A public health service fits forearm prostheses to adults who have lost the right hand below the elbow. It needs a powered right hand, controlled by muscle signals, for users who work, shop and cook with it all day. They must pick up small things between thumb and fingertips, hold a card or key against the side of the index finger, point, and carry a bag without draining the battery. Knocks against door frames are routine and must not break a finger. The user must be able to stop every drive with the other hand, even if the controller has failed.

The hand goes onto sockets already in service. Each has a 50 mm quick-disconnect wrist ring and a four-band coaxial contact that brings the battery supply and two electrode signals. The hand's half of the coupling is a stock unit with four M3 threads on a 30 mm circle.

Expect about 500 grips a day, with sweat, dust and splashes but no immersion. A clinic workshop must be able to replace a finger with hand tools.

| Need | Target or limit |
|---|---|
| Quantity | 150 a year |
| Mass with wrist coupling | 500 g wanted, 650 g at most |
| Length, coupling's forearm end to longest fingertip | 225 mm at most |
| Breadth across the palm, without thumb | 90 mm at most |
| Press at each fingertip's pad, anywhere in its travel | 14 N |
| Press at the thumb's pad | 15 N |
| Full closing of the fingers, unloaded | 1.5 s at most |
| Bag on hooked fingers, power off | 15 kg |
| Give of an open finger struck on its back, with self-return | 30° at least |
| Swing of the thumb across the palm | 70° at least |
| Supply | 7.2 V (6 to 8.4 V), 6 A at most |

The designer's answer:

**What the brief asks of the joints**

A straight long finger sets the drive's torque. The bag sets the strength: 150 N is 37.5 N per finger, or 75 N if two fingers take it all. It must hang with the power off, so every drive has to lock itself. Pointing and key grip need fingers that move separately.

**1. One motor per finger, in the palm**

One motor shared by four fingers would save mass, but the index could not stay straight while the others close. A motor in each finger does not fit: the gearmotor is 34 mm long without its nose, and the finger's two axles are 33.5 mm apart. So four 10 mm gearmotors lie along the palm at the fingers' pitch of 19.3 mm. Each drive ends 77.7 mm behind its knuckle axle, clear of the wrist.

**2. A lead screw and crank at each knuckle**

- A tendon would need a separate lock to hold the bag.
- A worm and wheel locks itself. With the thumb's gears, though, the worm would stand 12.7 + 5.5 = 18.2 mm behind the axle, where the knuckle's back is at 11.5 mm.
- An M4 x 0.7 screw lies 5.5 mm behind the axle. Its lead angle of 3.6° is below the friction angle of about 5.7° (friction 0.1).

The 26:1 gearmotor gives 120 mNm at peak. At 27 % efficiency, which allows for a friction of 0.14, the screw pushes with 0.12 x 2π / 0.0007 x 0.27 = 290 N. Pins and guide pass on about 85 %, or 246 N. A 6 mm crank gives a lever of 5.1 mm open and 4.3 mm shut, so the open knuckle gets 1.26 N m. The stroke is 8.5 mm.

The screw's collar sits between a 4 x 9 x 4 thrust bearing, rated 640 N static, and a threaded bronze retainer. The gearhead therefore carries torque only. A brass clevis link joins pushrod and crank. It is bowed and waisted so that it bends first, at an estimated 600 N, still to be tested.

**3. Fingertips that follow by a rod**

A motor at the middle joint would add mass at the end of the finger. A 1.5 mm stainless rod runs from a fixed eye on the knuckle to the fingertip's heel instead. It turns the middle joint 102° while the knuckle turns 90°. It also carries the rubber pad on which a bag's handle lies, so it is deepest there, at 5.1 mm.

**4. Fingers that fold when struck**

A rigid crank would send every knock into the screw. The crank is therefore on a separate rocker, whose shoulder pushes the finger shut. Struck from behind, the finger folds away from the rocker by up to 35°. A spring with a moment of about 34 N mm brings it back, and also opens the finger in normal use.

**5. A thumb on two worm drives**

The finger's drive would fill 77.7 mm of an 83 mm thumb that tapers to its tip. With a worm, the flexion motor ends 47.5 mm from the axle. A like drive across the palm swings the thumb through 80°.

Each uses a 64:1 gearmotor and a 20-tooth bronze wheel. At an assumed 30 % efficiency, 0.2 x 20 x 0.30 = 1.2 N m. The pad needs 15 N x 72 mm = 1.08 N m. The worm's 4.9° lead angle also locks, with less margin than the screw's. A soft rubber bellows covers both joints.

**6. A metal frame inside printed covers**

Each finger's drive pushes its knuckle and bearing block apart. A nylon shell would creep under that, so a 6 mm plate of 7075 aluminium takes it. A recessed lane seats each finger. The outer lanes have no window between block and knuckle. The plate's foot stands 7.5 mm deep in a slot of the wrist plate, which takes the hand's bending. Nylon webs pass the grip from the palm's skin to the frame.

**7. Power, wiring and the stop key**

All six motors at peak would draw 4 x 1.33 + 2 x 1 = 7.3 A. So the thumb is set first and locks, then the fingers close: 5.3 A, and about 0.06 A for the electronics.

One board lies over the drives. Six 1.9 mm motor leads plug in from the back. The two thumb leads pass the frame in a rubber grommet, and the flexion lead has a slack bow at the yoke. The 3.4 mm supply lead comes up through the wrist plate.

An oval panel on the back of the hand is a flexing key. It works a button and latch that put all motor bridges to sleep without the controller.

**Making 150 a year**

- Covers, fingertips, thumb body, wrist ring and key: PA12, powder printed and painted. Their curved skins and bosses need no moulds.
- Proximal links, 600 a year: A356, investment cast, with both axle bores reamed in one jig. Scoops and inner rooms come with the casting.
- Knuckles: 303 stainless, milled and polished.
- Frame, rockers, bearing blocks, worm housings and yoke: 7075, milled and anodised.
- Wrist plate: 7075, turned and milled.
- Screws and axles: stainless, turned and ground. Link pins and worms are hardened.
- Pushrods, retainers, worm bushes and wheels: phosphor bronze, turned; the wheels are hobbed.
- Coupling rods and clevis links: laser cut, with reamed holes.
- Pads, bellows and grommet: chloroprene, compression moulded. The key's seal is cut from EPDM sheet.
- Bought: gearmotors, thrust bearings, polymer bushes, springs, wipers, connectors, screws and coupling.

**Assembly and service**

1. Pin rod to fingertip, and clevis link to pushrod and rocker. Fit both groups, with the proximal link, to the knuckle.
2. Build each screw drive. Screw the retainer down, back it off for 0.05 mm of end play, and threadlock it.
3. Screw the frame into the wrist plate, and that to the coupling.
4. Fit the thumb's base, then the fingers on their dowels, then the board.
5. Fit the palm cover and thumb. Pass the thumb's plugs through the frame, fit the grommet and plug in all leads.
6. Close surround, back cover and palm plate. Bond the palm pad and draw on the bellows.

To change a finger, take off the palm plate, back cover, surround and board. Four M2 screws, reached from the palm's side, then free the finger with its drive toward the back.

**Check against the brief**

| Need | Verdict |
|---|---|
| Mass | 500 g: missed. I budgeted 490 g, but the pieces add up to about 560 g. That is inside 650 g; to be weighed. Will the buyer take 560 g? |
| Length | Met: 125.5 + 32.8 + 42 = 200 mm, of 225 mm |
| Breadth | Met: 82 mm with the edge pad, of 90 mm |
| Fingertip press | Missed by up to 1.4 N: straight, the middle finger gives 1.26 N m / (32.8 + 2.04 x 32.6 mm) = 12.7 N, and about the same shut. Index and ring give 13.5 N straight; only the little finger, at 15.2 N, would meet it if the estimated efficiencies hold |
| Thumb press | To be tested: 1.2 / 0.072 = 16.7 N at the assumed efficiency, before the bellows' drag |
| Closing | Met at 7.2 V: 8.5 mm at 7.2 mm/s is 1.2 s, of 1.5 s. At 6 V it is about 1.4 s before run-up and friction, and must be timed |
| 15 kg bag | To be tested. With an equal share, each screw holds about 180 N; with two fingers, 360 N |
| Give when struck | Met: 35°, for 30° |
| Routine knocks | Missed at the thumb, which cannot give way; the fingers fold, but only from behind. What a sideways blow does to link and knuckle has to be worked out |
| Thumb swing | Met: 80°, for 70° |
| Supply | Met: 5.4 A of 6 A, with thumb and fingers in turn |
| Coupling | Met: the stock unit is used, on its four M3 threads. The supply lead also brings both electrode signals |
| Pinch, key grip, pointing | Pointing is met, as each finger has its own motor. The model poses the other two with the long fingertips only; where the thumb meets the shortened ones has to be worked out |
| Stop by hand | To be tested: the latch works without the controller, but the key's force is only calculated |
| 500 grips a day, splashes | To be tested |
| Finger replacement | Met, but the board must come off |

**Weak spots, of which I accept the last three if they pass their tests**

- A 6.6 mm crank would bring the straight middle finger to about 14 N, but leave only 0.4 mm of rocker outside its pin, where there is now 1.0 mm. Instead, the index, middle and ring fingertips must be shortened until their pads press 27 mm from the middle joint: 1.26 N m / (32.8 + 2.04 x 27 mm) = 14.3 N straight. That is only 2 % to spare on estimated efficiencies, so the press must be measured. So shortened, the middle and ring fingers' pads meet the hard palm plate at the end of their closing. Where they come to rest there, and where the thumb meets them, has to be worked out.
- The thumb has no slip clutch. A 45 N push on its tip puts about 45 x 80 / 8 = 450 N on the bronze teeth. Door frames catch the thumb too, so each worm must be able to slide along its shaft against springs that yield only above the drive's own 1.2 N m / 8 mm = 150 N, and then bring the thumb back. Still open are how far it must slide to spare the teeth, and the room for that in both housings.
- The clevis link's estimated 600 N is close to the bearing's 640 N; if it proves stronger, its waist must be narrowed.
- The frame is only 3 mm thick in the little finger's lane; it needs a proof load.
- The worms' locking must be tried under vibration.

**Open points**

- The model below still has the long fingertips and the rigid thumb. Both hold up its release.
- So do the tests above, all that has still to be worked out, and the buyer's answer on mass, which is not in yet.

design.py (build123d, millimetres) builds the pieces and their assembly, and ends with product, the parts list, where each made piece names the folder of its shop programs. Its other words: bodies: what moves as one, the first standing still; joins: how the copies of a body hold; joints: a tree, each at 0 in the pose drawn; stops: copies that meet at the end of a range; loops: pins that close a linkage; couples: gears, screws, belts and cables; followers: pushed along until they touch; springs: their two ends; cables: drawn only; order: each copy with the way it comes from, and how far; show: about six seconds of the product at work; stands: false if it is held, hung or bolted down; mounted: what a wall, door or bench holds; along: threaded on before the wire is fixed; slings: cloth or cord fast to two bodies; bends: pressed aside as the other moves; part_of: the larger machine; limbs: a latch, tab or flap that bends as part of its piece; carries: the load of its use; yearly: how many are made in a year; spec: the ratings, loads, sizes and flows of such a product; drives: what moves each axis; tools: tool points with their payload. Part 1 of 3:

FILE: design.py
"""Myoelectric prosthetic hand, right: four linkage fingers on lead screws, a thumb on two worm drives, and a quick-disconnect wrist."""

from bisect import bisect
from functools import cache
from itertools import accumulate
from math import acos, asin, atan, atan2, copysign, cos, degrees, dist, hypot, pi, radians, sin, sqrt, tan

from build123d import *


# z runs toward the fingertips, x toward the little finger, y out of the palm. Pairs in a side view are (y, z).
# An outline is a list of corners (u, v), rounded corners (u, v, 0, radius) and circles (u, v, radius; negative if hollow), anticlockwise.

FINGERS = {
    "index": ((-29, 0, 125), -1.5, 7.5, "Fingertip"),
    "middle": ((-9.7, -1, 125.5), 0, 5, "Long fingertip"),
    "ring": ((9.6, -0.5, 124), 1, 3, "Fingertip"),
    "little": ((28.9, 1, 121), 2.5, 13, "Short fingertip"),
}
FINGER_TRAVEL = 90
MIDDLE_JOINT = (6.7, 32.8)  # from the knuckle axle, on the proximal link
EYE = (6.5, -6.6)  # the coupling rod's fixed pivot, on the knuckle
HEEL_PIN = (-4.5, -7)  # its moving pivot, from the middle joint: that joint turns 1.13 times as far as the knuckle
CRANK, CRANK_ANGLE, FOLD_ANGLE = 6, 30, 35  # struck from behind, a finger folds away from its rocker by this angle
KNUCKLE_AXLE_D, AXLE_D, PIN_D, PIN_HOLE, PIN_CHAMFER = 4, 3, 2, 2.05, 0.2
PRESS, JOURNAL_PLAY, AXLE_PLAY, RUNNING_PLAY, LEAD_IN = 0.015, 0.005, 0.01, 0.04, 0.3
END_PLAY, PRINT_PLAY = 0.1, 0.3
M2, M25, M3 = 2, 2.5, 3
CLEAR = {M2: 2.4, M3: 3.4}
THIN_HEAD_H, THIN_SCREW_L, HEAD_SEAT_D = 0.6, 4, 4.2

# Knuckle
KNUCKLE_W, HOOD_Y, HOOD_R, NOSE_Z, NOSE_R, HOOD_END = 12.4, -11.5, 6, -6, 12.8, 1.4
CHEEK_R, EYE_R, NOTCH_R, EYE_SEAT = 4.7, 3.2, 2.2, 0.8
SEAT_Y, FOOT_Z, KNUCKLE_SCREW, FOOT_THREAD, DOWEL_DEPTH = 3, -20, (4, -16.5), 4.2, 3
GAP_W, GAP_Y, GAP_Z, GAP_CORNER, GAP_FLOOR_R = 7.4, -8.3, -12.2, 3.1, 1.5
KNUCKLE_BUSH, KNUCKLE_FLANGE, FLANGE_SEAT = (4.04, 5.5, 2.5), (8, 0.75), (8.2, 0.7)  # bore, outside and length; diameter and depth
WIPER_D, WIPER_T = 9, 2

# Proximal link: rows of z, width, back and corner radius
LINK_ROWS = [(-6, 17.4, -11.6, 6.4), (3, 16.1, -10.6, 6.4), (10, 15, -9.2, 6.2), (17, 14.4, -7.3, 6), (26, 14.8, -5, 5.4), (37, 16.4, -3.6, 5)]
LINK_W, LINK_END, FORK_W, FORK_END = 15.7, 25.6, 12.7, 5.2
EAR_R, EARS_W, EARS_GAP, EAR_ROOT = 2.9, 14.6, 11.4, 22
SCOOP_AT, SCOOP_R, SCOOP_HALF, SCOOP_LEAN = (9.1, -8.7, 14.4), 6.4, 11.6, 14
CHANNEL_W, MOUTH_W, MOUTH_Y, SOCKET_END = 8.6, 7.8, -8.4, 9.2
STOP_W, STOP_END, STOP_NOTCH = 3.4, 29.8, 1.2
AXLE_HEAD_D, AXLE_HEAD_H, AXLE_SEAT_D, AXLE_SLOT = 5.4, 1, 5.5, (1, 0.5)

# Rocker, clevis link, coupling rod and return spring
ROCKER_W, ROCKER_R, HUB_R, RIM_CHAMFER, RIM_END = 7.2, 8, 3, 0.7, 260
SHOULDER_Y, SHOULDER_ROOT, HORN, HORN_R = -6.9, 3.2, (0.5, 7.6), 1
SHEET, FORK_SLOT, FORK_RELIEF = 1.5, 1.6, (-3.4, -0.8)
CLEVIS_L, CLEVIS_EYE_R, CLEVIS_BACK_R, CLEVIS_WAIST_R = 10, 1.9, 25, 8.5
PUSHROD_PIN_L, ROCKER_PIN_L, DOWEL_L = 5.5, 7, 5
ROD_EYE_R, ROD_HEAD_R, ROD_W, ROD_BELLY = 2.7, 2, 3, (3.6, 11.5, 17.5, 27)
SPRING_WIRE, SPRING_D, SPRING_PIN, SPRING_POST = 0.6, 3.6, (-4.8, 2.8), (-2.4, 22.5)
SPRING_SLOT, SPRING_FLOOR, SPRING_ROOM, POST_END = 4, 0.9, 4.2, -0.9
SPACER_D, SPACER_L = 4.8, (GAP_W - SHEET) / 2 - END_PLAY
FINGER_PAD_W = 10.6

# Fingertip: length from the middle joint; rows of z, half width, back, front and fullness, for the middle length
TIP_LENGTHS = {"Short fingertip": 31, "Fingertip": 38, "Long fingertip": 42}
TIP_ROWS = [(-10, 7, -11.6, 4.4, 3), (-2, 7.1, -11.3, 4.4, 3), (6, 7, -10.4, 3.9, 2.6), (12, 6.5, -9.7, 2.8, 2.3), (17, 6.4, -8.7, 3.6, 2.2),
            (24, 6.7, -6.4, 7, 2.2), (30, 6.4, -3.6, 8.6, 2.2), (34.5, 5.3, -1, 8.6, 2.1), (37.3, 3.3, 1.5, 7.3, 2), (38.5, 0.8, 3.7, 5.1, 2)]
TIP_STRETCH_FROM, TIP_NECK_W, TIP_HUB_R, HEEL_W, HEEL_R, ROD_SLOT = 6, 11, 3.4, 8, 2.2, 1.9
HEEL_END, HEEL_NOTCH = -6.2, 4.6
TIP_SEAM = [(5, 7), (0.2, 11), (-0.8, 17), (0.4, 24), (1.6, 31), (1.4, 37), (0, 41)]
TIP_CUSHION, CUSHION_H = (24, 27, 6, 10), 0.5  # a y well in front of the raised grip, its z and its half axes
BUSH = (3.04, 4.5, 3)

# Finger drive, along z at SCREW_Y
SCREW_Y, SCREW_D, SCREW_LEAD, SCREW_TIP, RELIEF_D, RELIEF_L = -5.5, 4, 0.7, -18.2, 3, 1.5
PUSHROD_D, PUSHROD_L, PUSHROD_NOSE, PUSHROD_SLOT, PUSHROD_THREAD, PUSHROD_BORE = 6, 20, 2, 4.3, 13.9, 15
COLLAR_D, COLLAR_T, COLLAR_PLAY, TANG_T, TANG_L = 7, 1, 0.05, 1.5, 2.5
THRUST_BEARING, RACE_T = (4, 9, 4), 1.2  # F4-9M
RETAINER_D, RETAINER_PITCH, RETAINER_L, RETAINER_SLOT = 10, 0.5, 4.25, (1, 0.8)
RETAINER_THREAD = (4.6, 5.5)  # depth of the thread in the block, and of its core hole
COLLAR_Z = -RETAINER_L - COLLAR_PLAY - COLLAR_T
STACK_L = THRUST_BEARING[2] - COLLAR_Z
BLOCK_TOP, BLOCK_L, BLOCK_SCREW, BLOCK_DOWEL_DEPTH = -31, 12.7, (4.3, -38.8), 2.3
MOTOR_D, MOTOR_L, GEARHEAD_L, NOSE_D, NOSE_L, NOSE_PITCH, SHAFT_D, MOTOR_FLATS = 10, 34, 12, 7, 3, 0.5, 3, (9, 2.7)

THUMB_AT, THUMB_TURN, THUMB_LEAN = (-22, 25.7, 52), 48, 18
TURN_RANGE, FLEX_RANGE = (-32, 48), (-30, 47)
FLEX_AXLE = (16.6, 12.9)
# Both worm drives, 20:1 at a lead angle of 4.9 degrees, which locks itself
MODULE, TEETH, PRESSURE_ANGLE, BACKLASH, WHEEL_W, WHEEL_PIN, WHEEL_PIN_L = 0.8, 20, 20, 0.08, 6.5, 4.5, 10
WORM_PITCH_D, WORM_L, WORM_SHAFT_D, WORM_TIP_D, WORM_HEAD_D = 9.4, 8.9, 4, 3, 5
WORM_BUSH, WORM_FLANGE, BUSH_PRESS = (5.5, 3), (7.5, 1), 0.035  # diameter and length; the press takes half of the running play
WHEEL_FLAT, WHEEL_ROOM_Y, WHEEL_ROOM_R, WHEEL_ROOM_W = 3.5, 8, 20, 7
WORM_Y, WORM_LEAD, HELIX = (MODULE * TEETH + WORM_PITCH_D) / 2, pi * MODULE, degrees(atan(MODULE / WORM_PITCH_D))
HOUSING_W, HOUSING_GAP, HOUSING_FRONT, HOUSING_BACK, HOUSING_FOOT, HOUSING_HEAD = 17.4, 11.4, WORM_Y - 6, WORM_Y + 6, -9, 10
WINDOW, WINDOW_R, LUG_R, HOUSING_CHAMFER, HOUSING_SCREW = 5.5, 1.6, 4.2, 1.5, (5.5, 7)
MOTOR_FACE, NOSE_THREAD, SLEEVE_D, SLEEVE_BORE, SLEEVE_END = 13.5, (4, 5), 12, 10.2, 22
WORM_SHAFT_Z, WORM_FLAT_END = (MOTOR_FACE - NOSE_L - END_PLAY, 7.6, -4.2, -7.9), 4.7  # its top, and the ends of head, journal and tip
YOKE_W, YOKE_SLOT, YOKE_THROAT, YOKE_KNEE, YOKE_ARM, YOKE_NOSE_R = 11.2, 6.55, 9.2, 12, 6.5, 5
YOKE_PIN_ANGLE, YOKE_SLANT = 215, 30
# Thumb's skin: rows of z, half width, front, back and fullness
THUMB_ROWS = [(2, 10.9, 1.8, 23.6, 2), (22, 10.9, 1.8, 23.6, 2), (32, 10.4, 2.2, 23.6, 2.2), (44, 10, 2.8, 23.4, 2.3), (54, 9.8, 3, 23.4, 2.3),
              (61, 9.7, 2.8, 23.6, 2.3), (68, 9.2, 2.4, 21.4, 2.3), (75, 8.2, 3, 18.2, 2.4), (80, 6.4, 5.4, 15.8, 2.4), (82.8, 3, 9.6, 13.8, 2)]
THUMB_SEAM = [(-1, 25.8), (7, 25), (12.8, 29.5), (14.2, 39), (12.2, 52), (9.4, 63), (11.4, 71), (15.4, 78), (19, 82)]
THUMB_SKIN, THUMB_GRIP, THUMB_FACET, FACET_SLOPE = 1.8, (3, 72), (4.9, 77), 38
THUMB_PANEL, RIB_H, RIB_END, FLUTES, FLUTE_W, FLUTE_PITCH = (44, 30, 11), 0.9, 9, 3, 0.6, 1.8
GROOVES, GROOVE_Z, GROOVE_PITCH, GROOVE_SLOPE, GROOVE_W, GROOVE_DEPTH, GROOVE_REACH = 5, 63.2, 3, 35, 0.8, 0.8, 3.6
CUFF_L, CUFF_CUT_Y, TONGUE_Z, TONGUE_T, THUMB_ROOM_D, THUMB_ROOM_END = 4, 7.2, 4.6, 2, 14, 64
THUMB_LEAD_Y, THUMB_CHANNEL_W = 5.6, 2.6
# Bellows, on the yoke: rows of x, y and z of a valley's middle, its height, width, tilt and yaw; and how far each fold stands out between them
BELLOWS_ROWS = [(0, 1.5, 5, 38.4, 38.4, 86, 8), (0, 10.2, 6, 35, 35, 83, 6), (0, 19.5, 7.2, 35, 32, 68, 0), (0, 27.2, 13.2, 28, 28.5, 48, 0),
                (0, 32.6, 22.4, 27.4, 25, 42, 0), (0, 34.1, 26.1, 26.6, 24.4, 42, 0)]
BELLOWS_FOLDS, BELLOWS_WALL = (0.8, 5.2, 3.4, 3.4, 0.1), 1.3
COLLAR_OUT, COLLAR_IN, COLLAR_GRIP, COLLAR_L = 36.2, 33.4, 2.5, 28

# Palm: rows of z, both sides, back, front, fullness, slope toward the little finger, depth of the valleys between the knuckles, and how much less full the back is.
PALM_ROWS = [(30.5, -26.5, 24.5, -21.5, 29.5, 2, 0, 0, 0), (33, -27.2, 25.2, -21.5, 29.4, 2, 0, 0, 0), (38, -33.5, 30.5, -21, 28, 2.3, 0, 0, 0),
             (43, -37, 34, -20.5, 26.5, 2.6, 0, 0, 0), (50, -38.5, 35.3, -20, 25, 2.9, 0, 0, 0.4), (62, -40, 36.6, -19.5, 23.5, 3.1, 0, 0, 0.8),
             (76, -41.5, 38, -18.5, 22, 3.2, 1, 0, 0.7), (90, -42.5, 38.8, -17.2, 20.5, 3.4, 2.5, 0.3, 0.6), (102, -42, 39.2, -15.8, 19, 3.6, 4, 0.9, 0.4),
             (108, -41, 39, -14.2, 17, 3.8, 4, 1.6, 0.1), (112, -39, 38, -10.2, 14, 4, 4, 1.6, 0), (113.5, -36.5, 36, -6, 11.5, 4, 4, 1, 0)]
WALL, SPLIT_Y, SEAM_GAP, SURROUND_BAR_Y = 1.6, 10, 0.2, -10.5
SURROUND_SEAM = [(-44, 113), (-39, 104.4), (-30, 101.3), (-19, 104), (-9, 103.5), (3, 103.7), (17, 102.3), (26, 99.5), (35, 99.5), (44, 104)]
PANEL_AT, PANEL_LEAN, PANEL_L, PANEL_W, PANEL_T, PLINTH_RIM = (-1, -19.7, 72.5), 1.6, 50, 18, 1.6, 1
PANEL_SINK, TRAY_DEPTH, KEY_ROOT, KEY_TRAVEL = 0.6, 3, 15, 2
STEM_D, STEM_GAP, STEM_WELL_D, SEAL_D, SEAL_T = 3, 0.35, 6, 10, 1
EDGE_PAD_AT, EDGE_PAD_L, EDGE_PAD_W = (1, 72.5), 44, 10
PAD_SINK, PAD_PROUD = 0.6, 0.5
PALM_PAD = [(14, 66, 6), (45, 60), (45, 99), (-26, 93, 6), (-26, 86, 6), (8, 80, 0, 6)]
PALM_PLATE = [(6, 58, 0, 8), (50, 58), (50, 130), (-50, 130), (-50, 78), (6, 78, 0, 4)]
PALM_RIBS, PALM_RIB_Z, PALM_RIB_PITCH, PALM_RIB_W, PALM_RIB_H, PALM_RIB_ENDS = 6, 63.5, 6, 2.6, 1.3, (13, -27)
PALM_WEBS, PALM_WEB_SIZE = [(15.5, 61), (15.5, 75), (-17, 82.5), (-13, 76.5)], (13, 1.2)
BOSS_D, INSERT_D, INSERT_L, WELL_D, WELL_FLOOR = 6, 3, 4, 4.4, 2
BACK_SCREWS, SURROUND_SCREWS, PALM_SCREWS = [(-19.1, 98), (18.5, 96.5), (-20, 36), (18, 36)], [(-19.1, 107.5), (18.8, 106)], [(-8, 39), (6, 39), (0, 90.5)]

# Wrist: it fits the 50 mm quick-disconnect socket
WRIST = (-1, 4)
SOCKET_D = 50
PLUG_D, PLUG_Z, COAX_D, WRIST_TRAVEL, RING_LIP = 40, 2, 8, 340, 1
RING_Z, RING_L, RING_D, TREAD_D, TREADS, TREAD_W, TREAD_L = 5, 19, 52.6, 55.6, 24, 4.2, 6.5
NECK_Z, NECK_D, RIM_Z, RIM_D, PALM_Z = 24.5, 45, 27.5, 51, PALM_ROWS[0][0]
CHASSIS_Z, DISH_Z, DISH_D, SPIGOT_D, SPIGOT_END, CABLE_HOLE, BOLT_CIRCLE, FOOT_BOLTS = 27.5, 26.5, 42, 45.6, 31.7, 9, 30, 13
JAW_D, JAW_W, JAW_END, JAW_GAP, FOOT_SLOT, FOOT_SLOT_R = 30, 15, 35, 5, (39.2, 6.03), 2.2

# Chassis and board
CHASSIS_Y, CHASSIS_CORNER = (1, 7), 3.2
CHASSIS = [(-18, CHASSIS_Z), (16, CHASSIS_Z), (16, 33, 0, 3.2), (22, 34.5), (23, 77, 0, 4), (34.2, 77), (34.8, 108.2, 0, 3), (18, 109.2, 0, 4), (12, 111.2), (-14, 112.6),
           (-19, 111.4, 0, 4), (-24, 112.2), (-35.2, 112.2, 0, 3), (-35.4, 81), (-24, 81, 0, 4), (-24, 64, 0, 4), (-32, 61), (-32, 44), (-24, 39.5, 0, 4), (-24, 34.5), (-18, 33, 0, 3.2)]
GROMMET_AT, GROMMET_SIZE = (-0.5, 74.5), (7, 10)
CHASSIS_WINDOWS = [(*GROMMET_AT, *GROMMET_SIZE), (1.5, 55.5, 24, 25), (-10, 71.5, 9, 20), (9, 70, 9, 20), (-1, 41, 7, 12)]
LANE_W, LANE_START, LANE_WINDOW, FOOT_GRIP, BOLT_THREAD, CABLE_GROOVE = 12.5, -47, (-27.4, 7.5, 16.6), 2.5, 7, (7, 3, 12)
LANE_SPREADS = (-6, 0, 0, 6)  # the outer lanes are open to the side
BOARD_AT, BOARD_SIZE, BOARD_NOTCH, BOARD_T, STANDOFF_L = (-0.5, 62), (44, 36), (13, 9.5), 1, 13
BOARD_CORNER, BOARD_HOLE_D, STANDOFF_STUD = 1.5, 2.2, 4
BOARD_HOLES = [(-18, -9), (18, -9), (-18, 13), (18, 13)]
MOTOR_PLUGS = [(-15.3, -15.2, 0), (-5.1, -15.2, 0), (5.1, -15.2, 0), (15.3, -15.2, 0), (-9.4, 12.5, 90), (9.4, 12.5, -90)]  # x, y and turn, all on the back
SUPPLY_PLUG, BUTTON_AT, BUTTON_H = (0, -4.5), (-0.5, -8.5), 1.9
MOTOR_PLUG_SIZE, SUPPLY_PLUG_SIZE = (9, 4.3, 1.4), (6, 21, 8)
LEAD_D, SUPPLY_D, GROMMET_LIP = 1.9, 3.4, 0.8  # six twisted AWG 28 wires of 0.62 mm; two AWG 20 of 1.5 mm with two AWG 26
FINGER_LEADS = [(0, 38.3), (2, 36.6), (1, 34), (3, 36.2)]  # socket, and z of the loop; the inner two cross, so that they bend gently
# Points and headings: the flexion lead in the thumb, over the yoke's axis and in its slack bow, the rotation lead in the palm, and the supply lead
FLEX_LEAD = [((0, 15.15, 52.25), (0, 1.4, 1)), ((0, 17.6, 57), (0, 0, 1)), ((0, 11.7, 62.9), (0, -1, 0)), ((0, 5.8, 57), (0, 0, -1)), ((0, THUMB_LEAD_Y, 18), (0, 0, -1))]
YOKE_LEAD = [((3.8, 19, 20.9), (0.3, -1, -0.5)), ((1, 0, 16.5), (0, -1, -0.1))]
SLACK_LEAD = [((-9, 20.5, 64), (1, -0.2, 0)), ((-0.7, 16.5, 71.8), (0.1, -0.7, 1))]
TURN_LEAD = [((31.5, 12.4, 58), (0, -0.1, 1)), ((26.5, 12, 64), (-1, 0, 0.2)), ((6, 14.4, 71.5), (-1, 0, 0.35))]
SUPPLY_LEAD = [((WRIST[0], 2, CHASSIS_Z), (0, 0, 1)), ((-0.8, -3, 37.2), (0, -1.4, 1))]

BASE = (Align.CENTER, Align.CENTER, Align.MIN)
TOP = (Align.CENTER, Align.CENTER, Align.MAX)
FAR = 150


def turned(point, angle):
    """A side-view point turned toward the palm."""
    (y, z), a = point, radians(angle)
    return y * cos(a) + z * sin(a), z * cos(a) - y * sin(a)


def polar(radius, angle, centre=(0, 0)):
    return centre[0] + radius * cos(radians(angle)), centre[1] + radius * sin(radians(angle))


def heading(a, b):
    return degrees(atan2(b[1] - a[1], b[0] - a[0]))


def plus(a, b):
    return a[0] + b[0], a[1] + b[1]


def meet(a, from_a, b, from_b):
    """The point at these distances from a and b, to the right of the line from a to b."""
    span = dist(a, b)
    return polar(from_a, heading(a, b) - degrees(acos((from_a**2 + span**2 - from_b**2) / (2 * from_a * span))), a)


def outline(corners):
    """The face inside a line drawn tight round corners and circles."""
    rings = [(c[:2], c[2] if len(c) > 2 else 0) for c in corners]
    runs, edges = [], []
    for (a, ra), (b, rb) in zip(rings, rings[1:] + rings[:1]):
        out = heading(a, b) - 90 + degrees(asin(max(-1, min(1, round((ra - rb) / dist(a, b), 10)))))
        runs.append((polar(ra, out, a), polar(rb, out, b), out))
    for (centre, r), (_, start, was), (end, after, now) in zip(rings, runs[-1:] + runs, runs):
        if dist(start, end) > 1e-4:
            swing = (now - was) % 360 if r > 0 else -((was - now) % 360)
            edges.append(Edge.make_three_point_arc(start, polar(r, was + swing / 2, centre), end))
        if dist(end, after) > 1e-4:
            edges.append(Edge.make_line(end, after))
    face = Face(Wire(edges))
    for u, v, _, radius in (c for c in corners if len(c) > 3):
        face = face.fillet_2d(radius, [face.vertices().sort_by_distance((u, v, 0))[0]])
    return face


def across(corners, width):
    """A side-view outline, drawn out evenly to both sides."""
    return Solid.extrude(Plane.YZ.offset(-width / 2) * outline(corners), (width, 0, 0))


def beside(curve, corners, plane):
    """All that lies between a smooth seam and some far corners, seen square to the plane."""
    ring = [curve[-1], *corners, curve[0]]
    wire = Wire([Edge.make_spline([Vector(p) for p in curve]), *(Edge.make_line(a, b) for a, b in zip(ring, ring[1:]))])
    return Solid.extrude(plane.offset(-FAR / 2) * Face(wire), plane.z_dir * FAR)


def sides(point, width):
    """Both side faces at a side-view point, looking outward."""
    return [Plane((way * width / 2, *point), z_dir=(way, 0, 0)) for way in (1, -1)]


def palmward(points, y, way=1):
    """Places (x, z) at the depth y, looking out of the palm, or out of the back."""
    return [Plane((x, y, z), x_dir=(1, 0, 0), z_dir=(0, way, 0)).location for x, z in points]


def section(z, x0, x1, y0, y1, n, slope=0, valley=0, rounder=0, count=10):
    """A rounded outline across z; n is 2 for an ellipse and more for a fuller one."""
    first, second = (at[0] for at, *_ in list(FINGERS.values())[:2])
    edges = []
    for way in (1, -1):
        fine, power = [], 2 / (n - rounder * (way < 0))
        for k in range(201):
            u, v = copysign(abs(cos(k * pi / 200)) ** power, 100 - k), abs(round(sin(k * pi / 200), 12)) ** power
            x, y = (x0 + x1 + way * u * (x1 - x0)) / 2, (y0 + y1 + way * v * (y1 - y0)) / 2
            dip = valley * v**6 * sin(pi * (x - first) / (second - first)) ** 2 * (way < 0 and abs(x) < -first)
            fine.append(Vector(x, y + dip, z - x * tan(radians(slope))))
        run = [0, *accumulate((b - a).length for a, b in zip(fine, fine[1:]))]
        spots = [(bisect(run, s) - 1, s) for s in (run[-1] * k / count for k in range(1, count))]
        points = [fine[0], *(fine[i] + (fine[i + 1] - fine[i]) * ((s - run[i]) / (run[i + 1] - run[i])) for i, s in spots), fine[-1]]
        ends = [Vector(0, sign * way * run[-1] / count, 0) for sign in (1, -1)]
        edges.append(Edge.make_spline(points, ends, parameters=list(range(count + 1)), scale=False))
    return Wire(edges)


def even(rows, count, steps=None):
    """Rows at even steps, on curves that pass through the given ones and never overshoot them."""
    steps = steps or [hypot(b[0] - a[0], max(abs(v - u) for u, v in zip(a[1:5], b[1:5]))) for a, b in zip(rows, rows[1:])]
    rates = [[(v - u) / h for u, v in zip(a, b)] for a, b, h in zip(rows, rows[1:], steps)]
    slopes = [rates[0], *([2 * p * q / (p + q) if p * q > 0 else 0 for p, q in zip(a, b)] for a, b in zip(rates, rates[1:])), rates[-1]]
    out = []
    for i in range(count):
        s, k = i * sum(steps) / (count - 1), 0
        while k < len(steps) - 1 and s > steps[k]:
            s, k = s - steps[k], k + 1
        t, h = s / steps[k], steps[k]
        out.append([(1 + 2 * t) * (1 - t) ** 2 * a + t * (1 - t) ** 2 * h * p + t * t * (3 - 2 * t) * b + t * t * (t - 1) * h * q
                    for a, b, p, q in zip(rows[k], rows[k + 1], slopes[k], slopes[k + 1])])
    return out


def digit(rows, inset=0):
    """The smooth body of a fingertip or the thumb."""
    rows = [(z, inset - half, half - inset, y0 + inset, y1 - inset, n) for z, half, y0, y1, n in rows]
    return Solid.make_loft([section(*row) for row in even(rows, 24)])


@cache
def palm(inset=0):
    """The smooth body of the palm, or what lies so far under its skin."""
    rows = []
    for before, row, after in zip(PALM_ROWS[:1] + PALM_ROWS, PALM_ROWS, PALM_ROWS[1:] + PALM_ROWS[-1:]):
        crown = row in PALM_ROWS[-2:]
        steep = [1 if crown else hypot(1, (after[i] - before[i]) / (after[0] - before[0])) for i in range(5)]
        z = row[0] - inset * crown - abs(inset) * (row is PALM_ROWS[0])
        rows.append((z, *(row[i] + inset * steep[i] * (1 if i % 2 else -1) for i in range(1, 5)), *row[5:]))
    return Solid.make_loft([section(*row, count=24) for row in even(rows, 32)])


def bellows_place(row):
    return Pos(row[:3]) * Rot(0, 0, -row[6]) * Rot(-row[5], 0, 0)


CRANK_PIN = polar(CRANK, 180 + CRANK_ANGLE)
ROD_L = dist(EYE, plus(MIDDLE_JOINT, HEEL_PIN))
NOSE = (HOOD_Y + NOSE_R, NOSE_Z)
EYE_ROOT = (SEAT_Y + NOTCH_R, EYE[1] - sqrt((EYE_R + NOTCH_R) ** 2 - (EYE[0] - SEAT_Y - NOTCH_R) ** 2))
KNUCKLE = [(HOOD_Y, FOOT_Z), (SEAT_Y, FOOT_Z), (*EYE_ROOT, -NOTCH_R), (*EYE, EYE_R), (*meet(EYE, EYE_R + NOTCH_R, (0, 0), CHEEK_R + NOTCH_R), -NOTCH_R),
           (0, 0, CHEEK_R), (-sqrt((CHEEK_R + NOTCH_R) ** 2 - (HOOD_END + NOTCH_R) ** 2), HOOD_END + NOTCH_R, -NOTCH_R),
           (NOSE[0] - sqrt(NOSE_R**2 - (HOOD_END - NOSE_Z) ** 2), HOOD_END), (*NOSE, NOSE_R)]
HOOD = [(HOOD_Y, FOOT_Z - 5), (12, FOOT_Z - 5), (12, NOSE_Z + NOSE_R), (*NOSE, NOSE_R)]
FOOT = [(KNUCKLE_W / 2, SEAT_Y), (-KNUCKLE_W / 2, SEAT_Y), (HOOD_R - KNUCKLE_W / 2, SCREW_Y, HOOD_R), (KNUCKLE_W / 2 - HOOD_R, SCREW_Y, HOOD_R)]
LINK = [(0, 0, CHEEK_R), (1, 7.5, 0, 5), (1.8, 18, 0, 25), (*MIDDLE_JOINT, EAR_R), (-2, LINK_END, 0, 1.5), (-13, LINK_END), (-13, 3.2), (-6, 2.3, 0, 2)]
LINK_FORK = [(-14, -8), (8, -8), (8, FORK_END), (-5.5, FORK_END, 0, 1), (-5.5, 2.4), (-14, 2.4)]
LINK_MOUTH = [(MOUTH_Y, -8), (0, -8), (0, FORK_END), (MOUTH_Y, FORK_END, 0, 1)]
FOLD_STOP_Y = turned(HORN, -FOLD_ANGLE)[0] - HORN_R
LINK_SOCKET = [(FOLD_STOP_Y, FORK_END), (14, FORK_END), (14, SOCKET_END), (FOLD_STOP_Y, SOCKET_END, 0, 1)]
LINK_GROOVE = [(-7, FORK_END), (0, FORK_END), (0, LINK_END), (-3, LINK_END), (-3, SPRING_POST[1]), (-4.5, SPRING_POST[1])]
LINK_CHANNEL = [(-0.8, SOCKET_END), (14, SOCKET_END), (14, 27), (-2.5, 27)]
LINK_EARS = [(2.4, 17), (14, 17), (14, 40), (-3.2, 40), (-3.2, LINK_END), (2.4, LINK_END)]
LINK_STOP = [(-4.8, LINK_END - 2), (-3.2, LINK_END - 2), (-3.2, LINK_END), (-3.9, STOP_END), (-5.3, STOP_END)]
ROCKER = [(*polar(CRANK, RIM_END), ROCKER_R - CRANK), (0, 0, HUB_R), (*HORN, HORN_R), (-1.6, FORK_END, 0, NOTCH_R), (SHOULDER_Y, FORK_END),
          (-ROCKER_R, SHOULDER_ROOT), (0, 0, ROCKER_R)]
ROCKER_FORK = [(-9, -9), (HUB_R, -9), (HUB_R, 0), (-9, 0)]
ROCKER_CORE = [(-10, -0.6), (0, 0, HUB_R + 0.1), (HUB_R + 0.1, 12), (-10, 12)]
CLEVIS = [(0, 0, CLEVIS_EYE_R), (*meet((0, 0), CLEVIS_WAIST_R + CLEVIS_EYE_R, (0, CLEVIS_L), CLEVIS_WAIST_R + CLEVIS_EYE_R), -CLEVIS_WAIST_R),
          (0, CLEVIS_L, CLEVIS_EYE_R), (*meet((0, 0), CLEVIS_BACK_R - CLEVIS_EYE_R, (0, CLEVIS_L), CLEVIS_BACK_R - CLEVIS_EYE_R), CLEVIS_BACK_R)]
ROD = [(0, 0, ROD_EYE_R), (ROD_W / 2, 3.5, 0, 2), (ROD_BELLY[0], ROD_BELLY[1], 0, 10), (ROD_BELLY[0], ROD_BELLY[2], 0, 10), (ROD_W / 2, ROD_BELLY[3], 0, 10),
       (ROD_W / 2, ROD_L - 3, 0, 2), (0, ROD_L, ROD_HEAD_R), (-ROD_W / 2, ROD_L - 3, 0, 2), (-ROD_W / 2, 3.5, 0, 2)]
FINGER_PAD = [(0.6, 8.4), (5, 10.6, 2.2), (3.4, 17, 4), (0.6, 22)]
TIP_HEEL = [(-14, -4), (-sqrt((hypot(*HEEL_PIN) + HEEL_R) ** 2 - HEEL_END**2), HEEL_END), (0, 0, hypot(*HEEL_PIN) + HEEL_R), (*HEEL_PIN, HEEL_R), (0, 0, TIP_HUB_R),
            (TIP_HUB_R, 4), (14, 16), (14, 50), (-14, 50)]
TIP_FLATS = [(-14, -14), (10, -14), (10, 3), (0, 0, TIP_HUB_R + 0.2), (-14, -10)]
TIP_NOTCH = [(-14, -8), (-9, -8), (-10, -2.5), (-14, -2.5)]
TIP_LUG = [(-14, -14), (8, -14), (8, -6.3), (-14, -6.3)]
TIP_SLOT = [(-14, -14), (8, -14), (8, 2.6), (-2.4, 2.6), (-7, -3.4), (-14, -3.4)]
# The thumb homes on two flat stops: the yoke's arm meets the flank of the bracket's lug, and the lever's front meets the yoke's knee.
TURN_STOP, FLEX_STOP = 180 + THUMB_TURN - TURN_RANGE[0], FLEX_RANGE[0] - THUMB_LEAN
LUG_FLANK = polar(2.5, TURN_STOP + 90, polar(YOKE_ARM, TURN_STOP))
KNEE_FACE = [polar(run, FLEX_STOP - 90, polar(HOUSING_FRONT, FLEX_STOP, FLEX_AXLE)) for run in (9, 4)]
HOUSING = [LUG_FLANK, (LUG_FLANK[0] + (LUG_FLANK[1] - HOUSING_FOOT) * tan(radians(TURN_STOP)), HOUSING_FOOT), (HOUSING_BACK, HOUSING_FOOT),
           (HOUSING_BACK, HOUSING_HEAD), (HOUSING_FRONT, HOUSING_HEAD), (HOUSING_FRONT, WINDOW + 1, 0, 4.5), (0, 0, LUG_R)]
YOKE = [(-YOKE_W / 2, -YOKE_W / 2), (YOKE_KNEE, -YOKE_W / 2, 0, 4), (*KNEE_FACE[0], 0, 3.2), KNEE_FACE[1], (*FLEX_AXLE, YOKE_W / 2),
        (YOKE_ARM, YOKE_W), (YOKE_ARM, YOKE_W / 2), (-YOKE_W / 2, YOKE_W / 2)]
WRIST_PLATE = [(CABLE_HOLE / 2, NECK_Z), (NECK_D / 2, NECK_Z), (NECK_D / 2, RIM_Z), (RIM_D / 2 - 0.6, RIM_Z), (RIM_D / 2, RIM_Z + 0.6), (RIM_D / 2, PALM_Z), (SPIGOT_D / 2, PALM_Z),
               (SPIGOT_D / 2, SPIGOT_END - LEAD_IN), (SPIGOT_D / 2 - LEAD_IN, SPIGOT_END), (JAW_D / 2, SPIGOT_END), (JAW_D / 2, JAW_END), (CABLE_HOLE / 2, JAW_END)]
YOKE_PLAN = [(-YOKE_W / 2, -YOKE_W / 2, 0, YOKE_NOSE_R), (YOKE_W / 2, -YOKE_W / 2, 0, YOKE_NOSE_R), (YOKE_W / 2, 30), (-YOKE_W / 2, 30)]
YOKE_PIN = polar(WHEEL_PIN, YOKE_PIN_ANGLE, FLEX_AXLE)

BASES = [Pos(at) * Rot(0, fan, 0) for at, fan, *_ in FINGERS.values()]
YOKE_AT = Pos(THUMB_AT) * Rot(0, 0, THUMB_TURN)
ON_YOKE = Pos(0, *FLEX_AXLE) * Rot(-THUMB_LEAN, 0, 0)
HOUSINGS = [Plane(THUMB_AT, x_dir=(0, 0, 1), z_dir=(1, 0, 0)).location, YOKE_AT * ON_YOKE]
HOUSING_HOLES = [(a * HOUSING_SCREW[0], b * HOUSING_SCREW[1]) for b in (1, -1) for a in (1, -1)]
BRACKET_SCREWS = [(THUMB_AT[0] + z, THUMB_AT[2] + x) for x, z in HOUSING_HOLES]
BRACKET_HEAD_Y = CHASSIS_Y[1] - FOOT_GRIP
FOOT_HOLES = [(way * x, z) for x, z in (KNUCKLE_SCREW, BLOCK_SCREW) for way in (1, -1)]
DOWEL_HOLES = [(0, z) for _, z in (KNUCKLE_SCREW, BLOCK_SCREW)]
STANDOFFS = [plus(BOARD_AT, hole) for hole in BOARD_HOLES]
COUPLING_HOLES = [polar(BOLT_CIRCLE / 2, 45 + 90 * k) for k in range(4)]
CHASSIS_BOLTS = [(way * FOOT_BOLTS, 0) for way in (1, -1)]
BOARD = palmward([BOARD_AT], CHASSIS_Y[0] - STANDOFF_L, -1)[0]
PANEL = Pos(PANEL_AT) * Rot(90 - PANEL_LEAN, 0, 0)
KEY = Pos(0, KEY_ROOT, -PANEL_SINK)
SEAL = Pos((PANEL.inverse() * BOARD * Pos(*BUTTON_AT, BOARD_T + BUTTON_H + STEM_GAP)).position)
COLLAR, CUFF = bellows_place(BELLOWS_ROWS[0]) * Pos(0, 0, COLLAR_GRIP), bellows_place(BELLOWS_ROWS[-1])
ALONG_X = Plane.YZ.location


def make_knuckle():
    with BuildPart() as hood:
        add(across(HOOD, KNUCKLE_W))
        rims = [e for e in hood.edges() if abs(e.center().X) > 1 and e.center().Z > FOOT_Z and e.center().Y < 10]
        fillet(rims, HOOD_R)
    with BuildPart() as gap:
        with BuildSketch(Plane.XZ.offset(-GAP_Y)):
            with Locations((0, GAP_Z)):
                RectangleRounded(GAP_W, 24, GAP_CORNER, align=(Align.CENTER, Align.MIN))
        extrude(amount=-22)
        fillet(gap.edges().group_by(Axis.Y)[0], GAP_FLOOR_R)
    with BuildPart() as knuckle:
        add(across(KNUCKLE, KNUCKLE_W))
        add(hood.part, mode=Mode.INTERSECT)
        add(gap.part, mode=Mode.SUBTRACT)
        with Locations(*sides((0, 0), KNUCKLE_W)):  # seats of the flanged bushes
            CounterBoreHole(KNUCKLE_BUSH[1] / 2, FLANGE_SEAT[0] / 2, FLANGE_SEAT[1])
        with Locations(*sides(EYE, KNUCKLE_W)):
            CounterBoreHole(AXLE_D / 2, HEAD_SEAT_D / 2, EYE_SEAT)
        with Locations(Plane((0, SCREW_Y, FOOT_Z), z_dir=(0, 0, -1))):  # guide of the pushrod and seat of its wiper
            CounterBoreHole(PUSHROD_D / 2, WIPER_D / 2, WIPER_T)
        with Locations(*palmward(FOOT_HOLES[:2], SEAT_Y)):
            Hole(M2 / 2, FOOT_THREAD)
        with Locations(*palmward(DOWEL_HOLES[:1], SEAT_Y)):
            Hole(PIN_D / 2, DOWEL_DEPTH)
    return knuckle.part


def link_blank():
    """The proximal link's outside: waisted, with a scoop in each shoulder and flat ears."""
    with BuildPart() as scoop:
        with BuildSketch(Plane.XZ):
            Ellipse(SCOOP_R, SCOOP_HALF)
            split(bisect_by=Plane.YZ)
        revolve()
    with BuildPart() as blank:
        for z, width, back, radius in LINK_ROWS:
            with BuildSketch(Plane.XY.offset(z)):
                add(outline([(width / 2, 12), (-width / 2, 12), (-width / 2, back, 0, radius), (width / 2, back, 0, radius)]))
        loft()
        add(across(LINK, LINK_W), mode=Mode.INTERSECT)
        with Locations(*sides((0, EAR_ROOT + 10), EARS_W)):
            Box(20, 20, 2, align=BASE, mode=Mode.SUBTRACT)
        hollow = Pos(SCOOP_AT) * Rot(-SCOOP_LEAN, -4, 0) * scoop.part
        add([hollow, hollow.mirror(Plane.YZ)], mode=Mode.SUBTRACT)
        add(across(LINK_STOP, STOP_W))  # the forked stop that the fingertip's heel meets just past straight
    return blank.part


def link_rooms():
    """What is hollow in the proximal link: from the knuckle's end, and from the palm's side."""
    with BuildPart() as channel:
        add([across(LINK_CHANNEL, CHANNEL_W), across(LINK_EARS, EARS_GAP)])
        add(across([(-7, STOP_END - 2), (0, STOP_END - 2), (0, STOP_END + 2), (-7, STOP_END + 2)], STOP_NOTCH))
        add([across(LINK_SOCKET, MOUTH_W), across(LINK_GROOVE, SPRING_ROOM)])  # for the rocker's horns and the return spring
        with Locations(*palmward([(0, SPRING_POST[1])], POST_END)):  # the post on which the spring hooks
            Cylinder(PIN_D / 2, SPRING_ROOM, align=TOP, mode=Mode.SUBTRACT)
    return across(LINK_FORK, FORK_W) + across(LINK_MOUTH, MOUTH_W), channel.part


def make_proximal_link():
    blank, rooms = link_blank(), link_rooms()
    with BuildPart() as link:
        add(blank)
        add(list(rooms), mode=Mode.SUBTRACT)
        with Locations(*sides((0, 0), LINK_W)):
            CounterBoreHole(KNUCKLE_AXLE_D / 2, AXLE_SEAT_D / 2, THIN_HEAD_H)
        with Locations(*sides(MIDDLE_JOINT, EARS_W)):
            CounterBoreHole(AXLE_D / 2, HEAD_SEAT_D / 2, THIN_HEAD_H)
    return link.part


def make_rocker():
    """Its shoulder pushes the finger shut; its horns stop a finger that folds, and pull it open if the spring does not."""
    with BuildPart() as rocker:
        add(across(ROCKER, ROCKER_W))
        with BuildSketch(mode=Mode.PRIVATE) as bevels:  # the rim's edges are bevelled to pass under the hood
            with Locations((ROCKER_W / 2, -ROCKER_R), (-ROCKER_W / 2, -ROCKER_R)):
                RegularPolygon(RIM_CHAMFER, 4)
        revolve(bevels.faces(), Axis.X, 110, mode=Mode.SUBTRACT)
        extrude(bevels.sketch, FORK_END, mode=Mode.SUBTRACT)
        with Locations(ALONG_X):
            Hole((KNUCKLE_AXLE_D + RUNNING_PLAY) / 2)
            with Locations(CRANK_PIN, SPRING_PIN):
                Hole(PIN_D / 2)
        add(across(ROCKER_FORK, FORK_SLOT) - across(ROCKER_CORE, ROCKER_W), mode=Mode.SUBTRACT)
        with BuildSketch(Plane.XY.offset(FORK_RELIEF[1])):  # room for the clevis link's eye
            SlotCenterPoint((0, -ROCKER_R), (0, FORK_RELIEF[0]), FORK_SLOT)
        extrude(amount=-ROCKER_R, mode=Mode.SUBTRACT)
        with Locations((0, SPRING_PIN[0], SPRING_FLOOR)):  # room for the spring's eye, and for its swing
            Cylinder(SPRING_SLOT / 2, ROCKER_R, align=BASE, mode=Mode.SUBTRACT)
        with Locations((0, *SPRING_PIN)):
            Box(SPRING_SLOT, ROCKER_R, ROCKER_R, align=(Align.CENTER, Align.MIN, Align.MIN), mode=Mode.SUBTRACT)
    return rocker.part


def make_clevis_link():
    """Bowed and waisted: this, the cheapest piece of the drive, bends at 600 N, twice the screw's peak thrust and under its bearing's rating.."""
    with BuildPart() as clevis:
        extrude(outline(CLEVIS), SHEET, dir=(0, 0, 1))
        with Locations((0, 0), (0, CLEVIS_L)):
            Hole(PIN_HOLE / 2)
    return clevis.part


def make_pushrod_pin():
    """Like the rocker's pins it is hardened, pressed into both cheeks of a fork, and runs in the link between them.."""
    return pin(PIN_D + PRESS, PUSHROD_PIN_L)


def make_rocker_pin():
    return pin(PIN_D + PRESS, ROCKER_PIN_L)


def make_heel_pin():
    """Pressed into the coupling rod."""
    return pin(PIN_D + PRESS, HEEL_W)


def make_coupling_rod():
    """Deepest under its pad, where a bag's handle lies."""
    with BuildPart() as rod:
        extrude(outline(ROD), SHEET, dir=(0, 0, 1))
        Hole(AXLE_D / 2)
        with Locations((0, ROD_L)):
            Hole(PIN_D / 2)
    return rod.part


def make_finger_pad():
    with BuildPart() as pad:
        add(across(FINGER_PAD, FINGER_PAD_W))
        fillet([e for e in pad.edges() if abs(e.center().X) > 1 and e.center().Y > 1], 1.6)
        with Locations(*sides((2.2, 13.6), FINGER_PAD_W), *sides((4.2, 13.6), FINGER_PAD_W)):  # two flutes in each flank
            Box(6, 0.9, 1, mode=Mode.SUBTRACT)
        add(across(ROD, SHEET), mode=Mode.SUBTRACT)
    return pad.part


def stretched(z, length):
    """Where a height on the middle fingertip lies on one of another length."""
    return z + max(z - TIP_STRETCH_FROM, 0) * (length - TIP_ROWS[-1][0]) / (TIP_ROWS[-1][0] - TIP_STRETCH_FROM)


@cache
def tip_body(length, inset=0):
    return digit([(stretched(z, length), *rest) for z, *rest in TIP_ROWS], inset)


def tip_front(length):
    """The side of a fingertip's seam that is rubber."""
    seam = [(y, stretched(z, length)) for y, z in TIP_SEAM]
    return beside(seam, [(30, seam[-1][1]), (30, seam[0][1])], Plane.YZ)


def make_fingertip(length=TIP_LENGTHS["Fingertip"]):
    with BuildPart() as tip:
        add(tip_body(length))
        add(across(TIP_HEEL, 20), mode=Mode.INTERSECT)
        add(tip_front(length), mode=Mode.SUBTRACT)
        add(across(TIP_FLATS, 20) - across(TIP_FLATS, TIP_NECK_W), mode=Mode.SUBTRACT)
        add(across(TIP_LUG, 20) - across(TIP_LUG, HEEL_W), mode=Mode.SUBTRACT)
        add(across(TIP_SLOT, ROD_SLOT), mode=Mode.SUBTRACT)
        add(across(TIP_NOTCH, HEEL_NOTCH), mode=Mode.SUBTRACT)
        with Locations(*sides((0, 0), TIP_NECK_W)):
            Hole(BUSH[1] / 2)
        with Locations(*sides(HEEL_PIN, HEEL_W)):
            Hole(PIN_HOLE / 2)
    return tip.part


def make_long_fingertip():
    return make_fingertip(TIP_LENGTHS["Long fingertip"])


def make_short_fingertip():
    return make_fingertip(TIP_LENGTHS["Short fingertip"])


def tip_skin(length):
    """A fingertip's outside, with its raised oval grip."""
    y, z, half_w, half_l = TIP_CUSHION
    with BuildPart() as skin:
        with BuildSketch(Plane.XZ.offset(-y)):
            with Locations((0, stretched(z, length))):
                Ellipse(half_w, stretched(z + half_l, length) - stretched(z, length))
        extrude(amount=y)
        add(tip_body(length, -CUSHION_H), mode=Mode.INTERSECT)
        add(tip_body(length))
    return skin.part


def make_fingertip_pad(length=TIP_LENGTHS["Fingertip"]):
    skin = tip_skin(length)
    with BuildPart() as pad:
        add(skin)
        add(tip_front(length), mode=Mode.INTERSECT)
    return pad.part


def make_long_fingertip_pad():
    return make_fingertip_pad(TIP_LENGTHS["Long fingertip"])


def make_short_fingertip_pad():
    return make_fingertip_pad(TIP_LENGTHS["Short fingertip"])


def make_knuckle_axle():
    with BuildPart() as axle:
        Cylinder((KNUCKLE_AXLE_D - AXLE_PLAY) / 2, LINK_W - 2 * THIN_HEAD_H, align=TOP)
        Cylinder(AXLE_HEAD_D / 2, AXLE_HEAD_H, align=BASE)
        chamfer(axle.edges().group_by(Axis.Z)[0] + axle.edges().group_by(Axis.Z)[-1], LEAD_IN / 2)
        with Locations((0, 0, 2 * THIN_HEAD_H - LINK_W)):
            Hole(M25 / 2, THIN_SCREW_L + 1)
        with Locations((0, 0, AXLE_HEAD_H)):
            Box(2 * AXLE_HEAD_D, *AXLE_SLOT, align=TOP, mode=Mode.SUBTRACT)
    return axle.part


def make_middle_axle(length=EARS_W - 2 * THIN_HEAD_H, play=AXLE_PLAY):
    """A sleeve, tapped through for a screw at each end."""
    with BuildPart() as axle:
        Cylinder((AXLE_D - play) / 2, length)
        chamfer(axle.edges().filter_by(GeomType.CIRCLE), LEAD_IN / 2)
        Hole(M2 / 2)
    return axle.part


def make_eye_axle():
    return make_middle_axle(KNUCKLE_W - 2 * EYE_SEAT, RUNNING_PLAY)


def make_thumb_axle():
    return make_middle_axle(HOUSING_W + END_PLAY)


def make_eye_spacer():
    """Two of them keep the coupling rod in the middle.."""
    return sleeve(AXLE_D + END_PLAY, SPACER_D, SPACER_L)


def make_pushrod():
    """The lead screw's nut."""
    with BuildPart() as rod:
        with Locations((0, 0, PUSHROD_NOSE)):
            Cylinder((PUSHROD_D - RUNNING_PLAY) / 2, PUSHROD_L, align=TOP)
            chamfer(rod.edges().filter_by(GeomType.CIRCLE), LEAD_IN)
            Box(FORK_SLOT, 2 * PUSHROD_D, PUSHROD_SLOT, align=TOP, mode=Mode.SUBTRACT)
        with Locations((0, 0, PUSHROD_NOSE - PUSHROD_L)):
            Hole((SCREW_D - SCREW_LEAD) / 2, PUSHROD_BORE)
            Hole(SCREW_D / 2, PUSHROD_THREAD)
        with Locations(ALONG_X):
            Hole(PIN_D / 2)
    return rod.part


def make_lead_screw():
    """Its collar is shut in between the thrust bearing below and the bronze retainer above."""
    with BuildPart() as screw:
        with Locations((0, 0, COLLAR_Z)):
            Cylinder((THRUST_BEARING[0] - JOURNAL_PLAY) / 2, THRUST_BEARING[2], align=TOP)
            Cylinder(COLLAR_D / 2, COLLAR_T, align=BASE)
            Cylinder((SCREW_D - RUNNING_PLAY) / 2, -COLLAR_Z - RELIEF_L, align=BASE)
        Cylinder(RELIEF_D / 2, RELIEF_L, align=TOP)
        Cylinder(SCREW_D / 2, SCREW_TIP - BLOCK_TOP, align=BASE)
        chamfer(screw.edges().group_by(Axis.Z)[0], LEAD_IN)
        chamfer(screw.edges().group_by(Axis.Z)[-1], (SCREW_D - RELIEF_D) / 2)
        with Locations((0, 0, -STACK_L)):  # slot for the gearhead's tang
            Box(2 * SCREW_D, TANG_T, TANG_L, align=BASE, mode=Mode.SUBTRACT)
    return screw.part


def make_bearing_block():
    """Takes the screw's thrust and carries the gearmotor.."""
    with BuildPart() as block:
        extrude(Plane.XY.offset(BLOCK_TOP) * outline(FOOT), BLOCK_L, dir=(0, 0, -1))
        with Locations((0, SCREW_Y, BLOCK_TOP)):
            CounterBoreHole(NOSE_D / 2, THRUST_BEARING[1] / 2, STACK_L)
            CounterBoreHole((RETAINER_D - RETAINER_PITCH) / 2, RETAINER_D / 2, *RETAINER_THREAD)
        with Locations(*palmward(FOOT_HOLES[2:], SEAT_Y)):
            Hole(M2 / 2, FOOT_THREAD)
        with Locations(*palmward(DOWEL_HOLES[1:], SEAT_Y)):
            Hole(PIN_D / 2, BLOCK_DOWEL_DEPTH)
    return block.part


def make_bearing_retainer():
    """A greased, threaded bush: it guides the screw, takes its pull when a finger is pushed from behind, and is the standing stop on which the pushrod homes.
    It is screwed down onto the collar, backed off a tenth of a turn for end play, and threadlocked.."""
    with BuildPart() as retainer:
        Cylinder(RETAINER_D / 2, RETAINER_L, align=TOP)
        chamfer(retainer.edges().filter_by(GeomType.CIRCLE), LEAD_IN)
        with Locations(Plane((0, 0, -RETAINER_L), z_dir=(0, 0, -1))):
            CounterSinkHole(SCREW_D / 2, SCREW_D / 2 + LEAD_IN, counter_sink_angle=90)
        Box(2 * RETAINER_D, *RETAINER_SLOT, align=TOP, mode=Mode.SUBTRACT)  # for a forked driver
    return retainer.part

def make_chassis():
    """A plate with a lane for each finger and its drive. Every grip bends it between bearing blocks and knuckles,
    so only the two thick inner lanes have a window there.."""
    back, front = CHASSIS_Y
    with BuildPart() as chassis:
        with BuildSketch(Plane.XZ.offset(-front)):
            add(outline(CHASSIS))
            for x, z, width, height in CHASSIS_WINDOWS:
                with Locations((x, z)):
                    RectangleRounded(width, height, CHASSIS_CORNER, mode=Mode.SUBTRACT)
        extrude(amount=front - back)
        with Locations(*[base * Pos(0, SEAT_Y, LANE_START) * Rot(90, 0, 0) for base in BASES]) as lanes:
            seats = lanes.locations
        for seat, spread in zip(seats, LANE_SPREADS):
            with BuildSketch(seat * Pos(spread / 2, 0)):
                RectangleRounded(LANE_W + abs(spread), -LANE_START, CHASSIS_CORNER, align=(Align.CENTER, Align.MIN))
        extrude(amount=front, mode=Mode.SUBTRACT)
        for seat in seats[1:-1]:
            with BuildSketch(seat * Pos(0, LANE_WINDOW[0] - LANE_START)):
                RectangleRounded(*LANE_WINDOW[1:], CHASSIS_CORNER)
        extrude(amount=-front, mode=Mode.SUBTRACT)
        with Locations(*[base * at for base in BASES for at in palmward(FOOT_HOLES, SEAT_Y + FOOT_GRIP)], *palmward(BRACKET_SCREWS, BRACKET_HEAD_Y, -1)):
            Hole(CLEAR[M2] / 2)
            Cylinder(HEAD_SEAT_D / 2, front, align=BASE, mode=Mode.SUBTRACT)
        with Locations(*[base * at for base in BASES for at in palmward(DOWEL_HOLES, SEAT_Y)]):
            Hole(PIN_D / 2)
        with Locations(*palmward(STANDOFFS + PALM_SCREWS, front)):
            Hole(M2 / 2)
        with Locations(*palmward(BACK_SCREWS + SURROUND_SCREWS, front)):
            Hole(CLEAR[M2] / 2)
        with Locations(*[(*plus(WRIST, at), CHASSIS_Z) for at in CHASSIS_BOLTS]):
            Hole(M3 / 2, BOLT_THREAD)
        with BuildSketch(*palmward([(WRIST[0], CHASSIS_Z)], back)):  # groove for the supply lead
            RectangleRounded(CABLE_GROOVE[0], 2 * CABLE_GROOVE[2], CHASSIS_CORNER)
        extrude(amount=CABLE_GROOVE[1], mode=Mode.SUBTRACT)
    return chassis.part


def wrist_dishes():
    """The two pockets of the wrist plate, one behind each jaw."""
    with BuildSketch() as dishes:
        Circle(DISH_D / 2)
        Rectangle(DISH_D, JAW_W, mode=Mode.SUBTRACT)
        fillet(dishes.vertices(), CHASSIS_CORNER)
    return dishes.sketch


def make_wrist_plate():
    """The chassis' foot stands 7.5 mm deep between two jaws, which take the hand's bending."""
    dishes = wrist_dishes()
    with BuildPart() as plate:
        with BuildSketch(Plane.XZ):
            Polygon(*WRIST_PLATE, align=None)
        revolve()
        extrude(Plane.XY.offset(DISH_Z) * dishes, JAW_END - DISH_Z, mode=Mode.SUBTRACT)
        with BuildSketch(Plane.XY.offset(CHASSIS_Z)):
            RectangleRounded(*FOOT_SLOT, FOOT_SLOT_R)
            Rectangle(JAW_GAP, JAW_D)  # way for the supply lead
        extrude(amount=JAW_END - CHASSIS_Z, mode=Mode.SUBTRACT)
        with BuildSketch(Plane.XY.offset(JAW_END - LEAD_IN)):  # lead-in
            Rectangle(*FOOT_SLOT)
        extrude(amount=1, taper=-45, mode=Mode.SUBTRACT)
        with Locations(*COUPLING_HOLES):
            Hole(CLEAR[M3] / 2, FAR)
        with Locations(*[Plane((*at, NECK_Z), z_dir=(0, 0, -1)) for at in CHASSIS_BOLTS]):  # ISO 10642 heads
            CounterSinkHole(CLEAR[M3] / 2, 1.12 * M3, counter_sink_angle=90)
    return plate.part


def make_wrist_ring():
    """A grip with three staggered rows of blocks."""
    with BuildPart() as ring:
        Cylinder(RING_D / 2, RING_L + RING_LIP, align=BASE)
        for z, diameter, start in ((TREAD_L / 2, TREAD_D, 0), (RING_L / 2, TREAD_D - 1.2, 180 / TREADS), (RING_L - TREAD_L / 2, TREAD_D, 0)):
            with BuildPart(mode=Mode.PRIVATE) as tread:
                Box(2.4, TREAD_W, TREAD_L, align=(Align.MAX, Align.CENTER, Align.CENTER))
                chamfer(tread.edges().group_by(Axis.X)[-1], 0.7)
            with Locations((0, 0, z)), PolarLocations(diameter / 2, TREADS, start):
                add(tread.part)
        Hole(SOCKET_D / 2 + SEAM_GAP, RING_L)
        Hole(NECK_D / 2 + 2 * PRINT_PLAY)
    return ring.part


def make_worm_housing():
    """Carries a gearmotor, its worm and the wheel's axle: one is the thumb's bracket, the other its lever.."""
    with BuildPart() as housing:
        add(across(HOUSING, HOUSING_W))
        chamfer(housing.edges().filter_by(Axis.Z).group_by(Axis.Y)[-1], HOUSING_CHAMFER)
        with Locations((0, HOUSING_FRONT, 0)):
            Box(HOUSING_GAP, 20, 30, align=(Align.CENTER, Align.MAX, Align.CENTER), mode=Mode.SUBTRACT)
        with Locations(Pos(0, WHEEL_ROOM_Y - WHEEL_ROOM_R) * ALONG_X):  # scallop for the wheel's teeth
            Cylinder(WHEEL_ROOM_R, WHEEL_ROOM_W, mode=Mode.SUBTRACT)
        with BuildSketch(Plane.XZ):
            RectangleRounded(HOUSING_GAP, 2 * WINDOW, WINDOW_R)
        extrude(amount=-HOUSING_BACK, mode=Mode.SUBTRACT)
        with Locations((0, WORM_Y, SLEEVE_END)):
            Cylinder((SLEEVE_D - RUNNING_PLAY) / 2, SLEEVE_END - HOUSING_HEAD, align=TOP)
            chamfer(housing.edges().group_by(Axis.Z)[-1], LEAD_IN)
            CounterBoreHole(WORM_BUSH[0] / 2, SLEEVE_BORE / 2, SLEEVE_END - MOTOR_FACE)
        with Locations((0, WORM_Y, MOTOR_FACE)):
            CounterBoreHole((NOSE_D - NOSE_PITCH) / 2, NOSE_D / 2, *NOSE_THREAD)
        with Locations(ALONG_X):
            Hole(BUSH[1] / 2)
        with Locations(*palmward(HOUSING_HOLES, HOUSING_BACK)):
            Hole(M2 / 2, FOOT_THREAD)
    return housing.part


def make_thumb_yoke():
    """Two forks at right angles, each pinned to a worm wheel.."""
    with BuildPart() as yoke:
        add(across(YOKE, YOKE_W))
        extrude(outline(YOKE_PLAN), 20, both=True, mode=Mode.INTERSECT)
        Box(2 * YOKE_W, 2 * YOKE_THROAT, YOKE_SLOT, mode=Mode.SUBTRACT)
        with Locations(Pos(0, *FLEX_AXLE) * Rot(-YOKE_SLANT, 0, 0)):
            Box(YOKE_SLOT, 2 * FLEX_AXLE[0], 2 * YOKE_THROAT, mode=Mode.SUBTRACT)
        with Locations((0, 0), Pos(0, *FLEX_AXLE) * ALONG_X):
            Hole(AXLE_D / 2, YOKE_W / 2)
        with Locations((0, WHEEL_PIN), Pos(0, *YOKE_PIN) * ALONG_X):
            Hole(PIN_D / 2, YOKE_W / 2)
    return yoke.part


def make_worm():
    """One start, right-handed, hardened and polished."""
    pitch_r, flank = WORM_PITCH_D / 2, tan(radians(PRESSURE_ANGLE))
    with BuildPart() as groove:
        with BuildLine():
            Helix(WORM_LEAD, WORM_LEAD, pitch_r)
        with BuildSketch(Plane.XZ):
            corners = [(-1.25, -1), (1.3, -1), (1.3, 1), (-1.25, 1)]
            Polygon(*[(pitch_r + rise * MODULE, way * (WORM_LEAD / 4 + rise * MODULE * flank)) for rise, way in corners], align=None)
        sweep(is_frenet=True)
    with BuildPart() as worm:
        Cylinder(pitch_r + MODULE, WORM_L, rotation=(0, 0, 45))
        for turn in range(-3, 3):
            add(Pos(0, 0, turn * WORM_LEAD) * groove.part, mode=Mode.SUBTRACT)
        with BuildSketch():
            Circle(WORM_SHAFT_D / 2)
            split(bisect_by=Plane.YZ.offset(WORM_TIP_D / 2 + RUNNING_PLAY), keep=Keep.BOTTOM)
        extrude(amount=WORM_L, both=True, mode=Mode.SUBTRACT)
        with Locations(*[Plane((0, 0, way * WORM_L / 2), z_dir=(0, 0, way)) for way in (1, -1)]):
            CounterSinkHole(WORM_TIP_D / 4, WORM_SHAFT_D / 2 + LEAD_IN, WORM_L / 2, 90)
    return worm.part
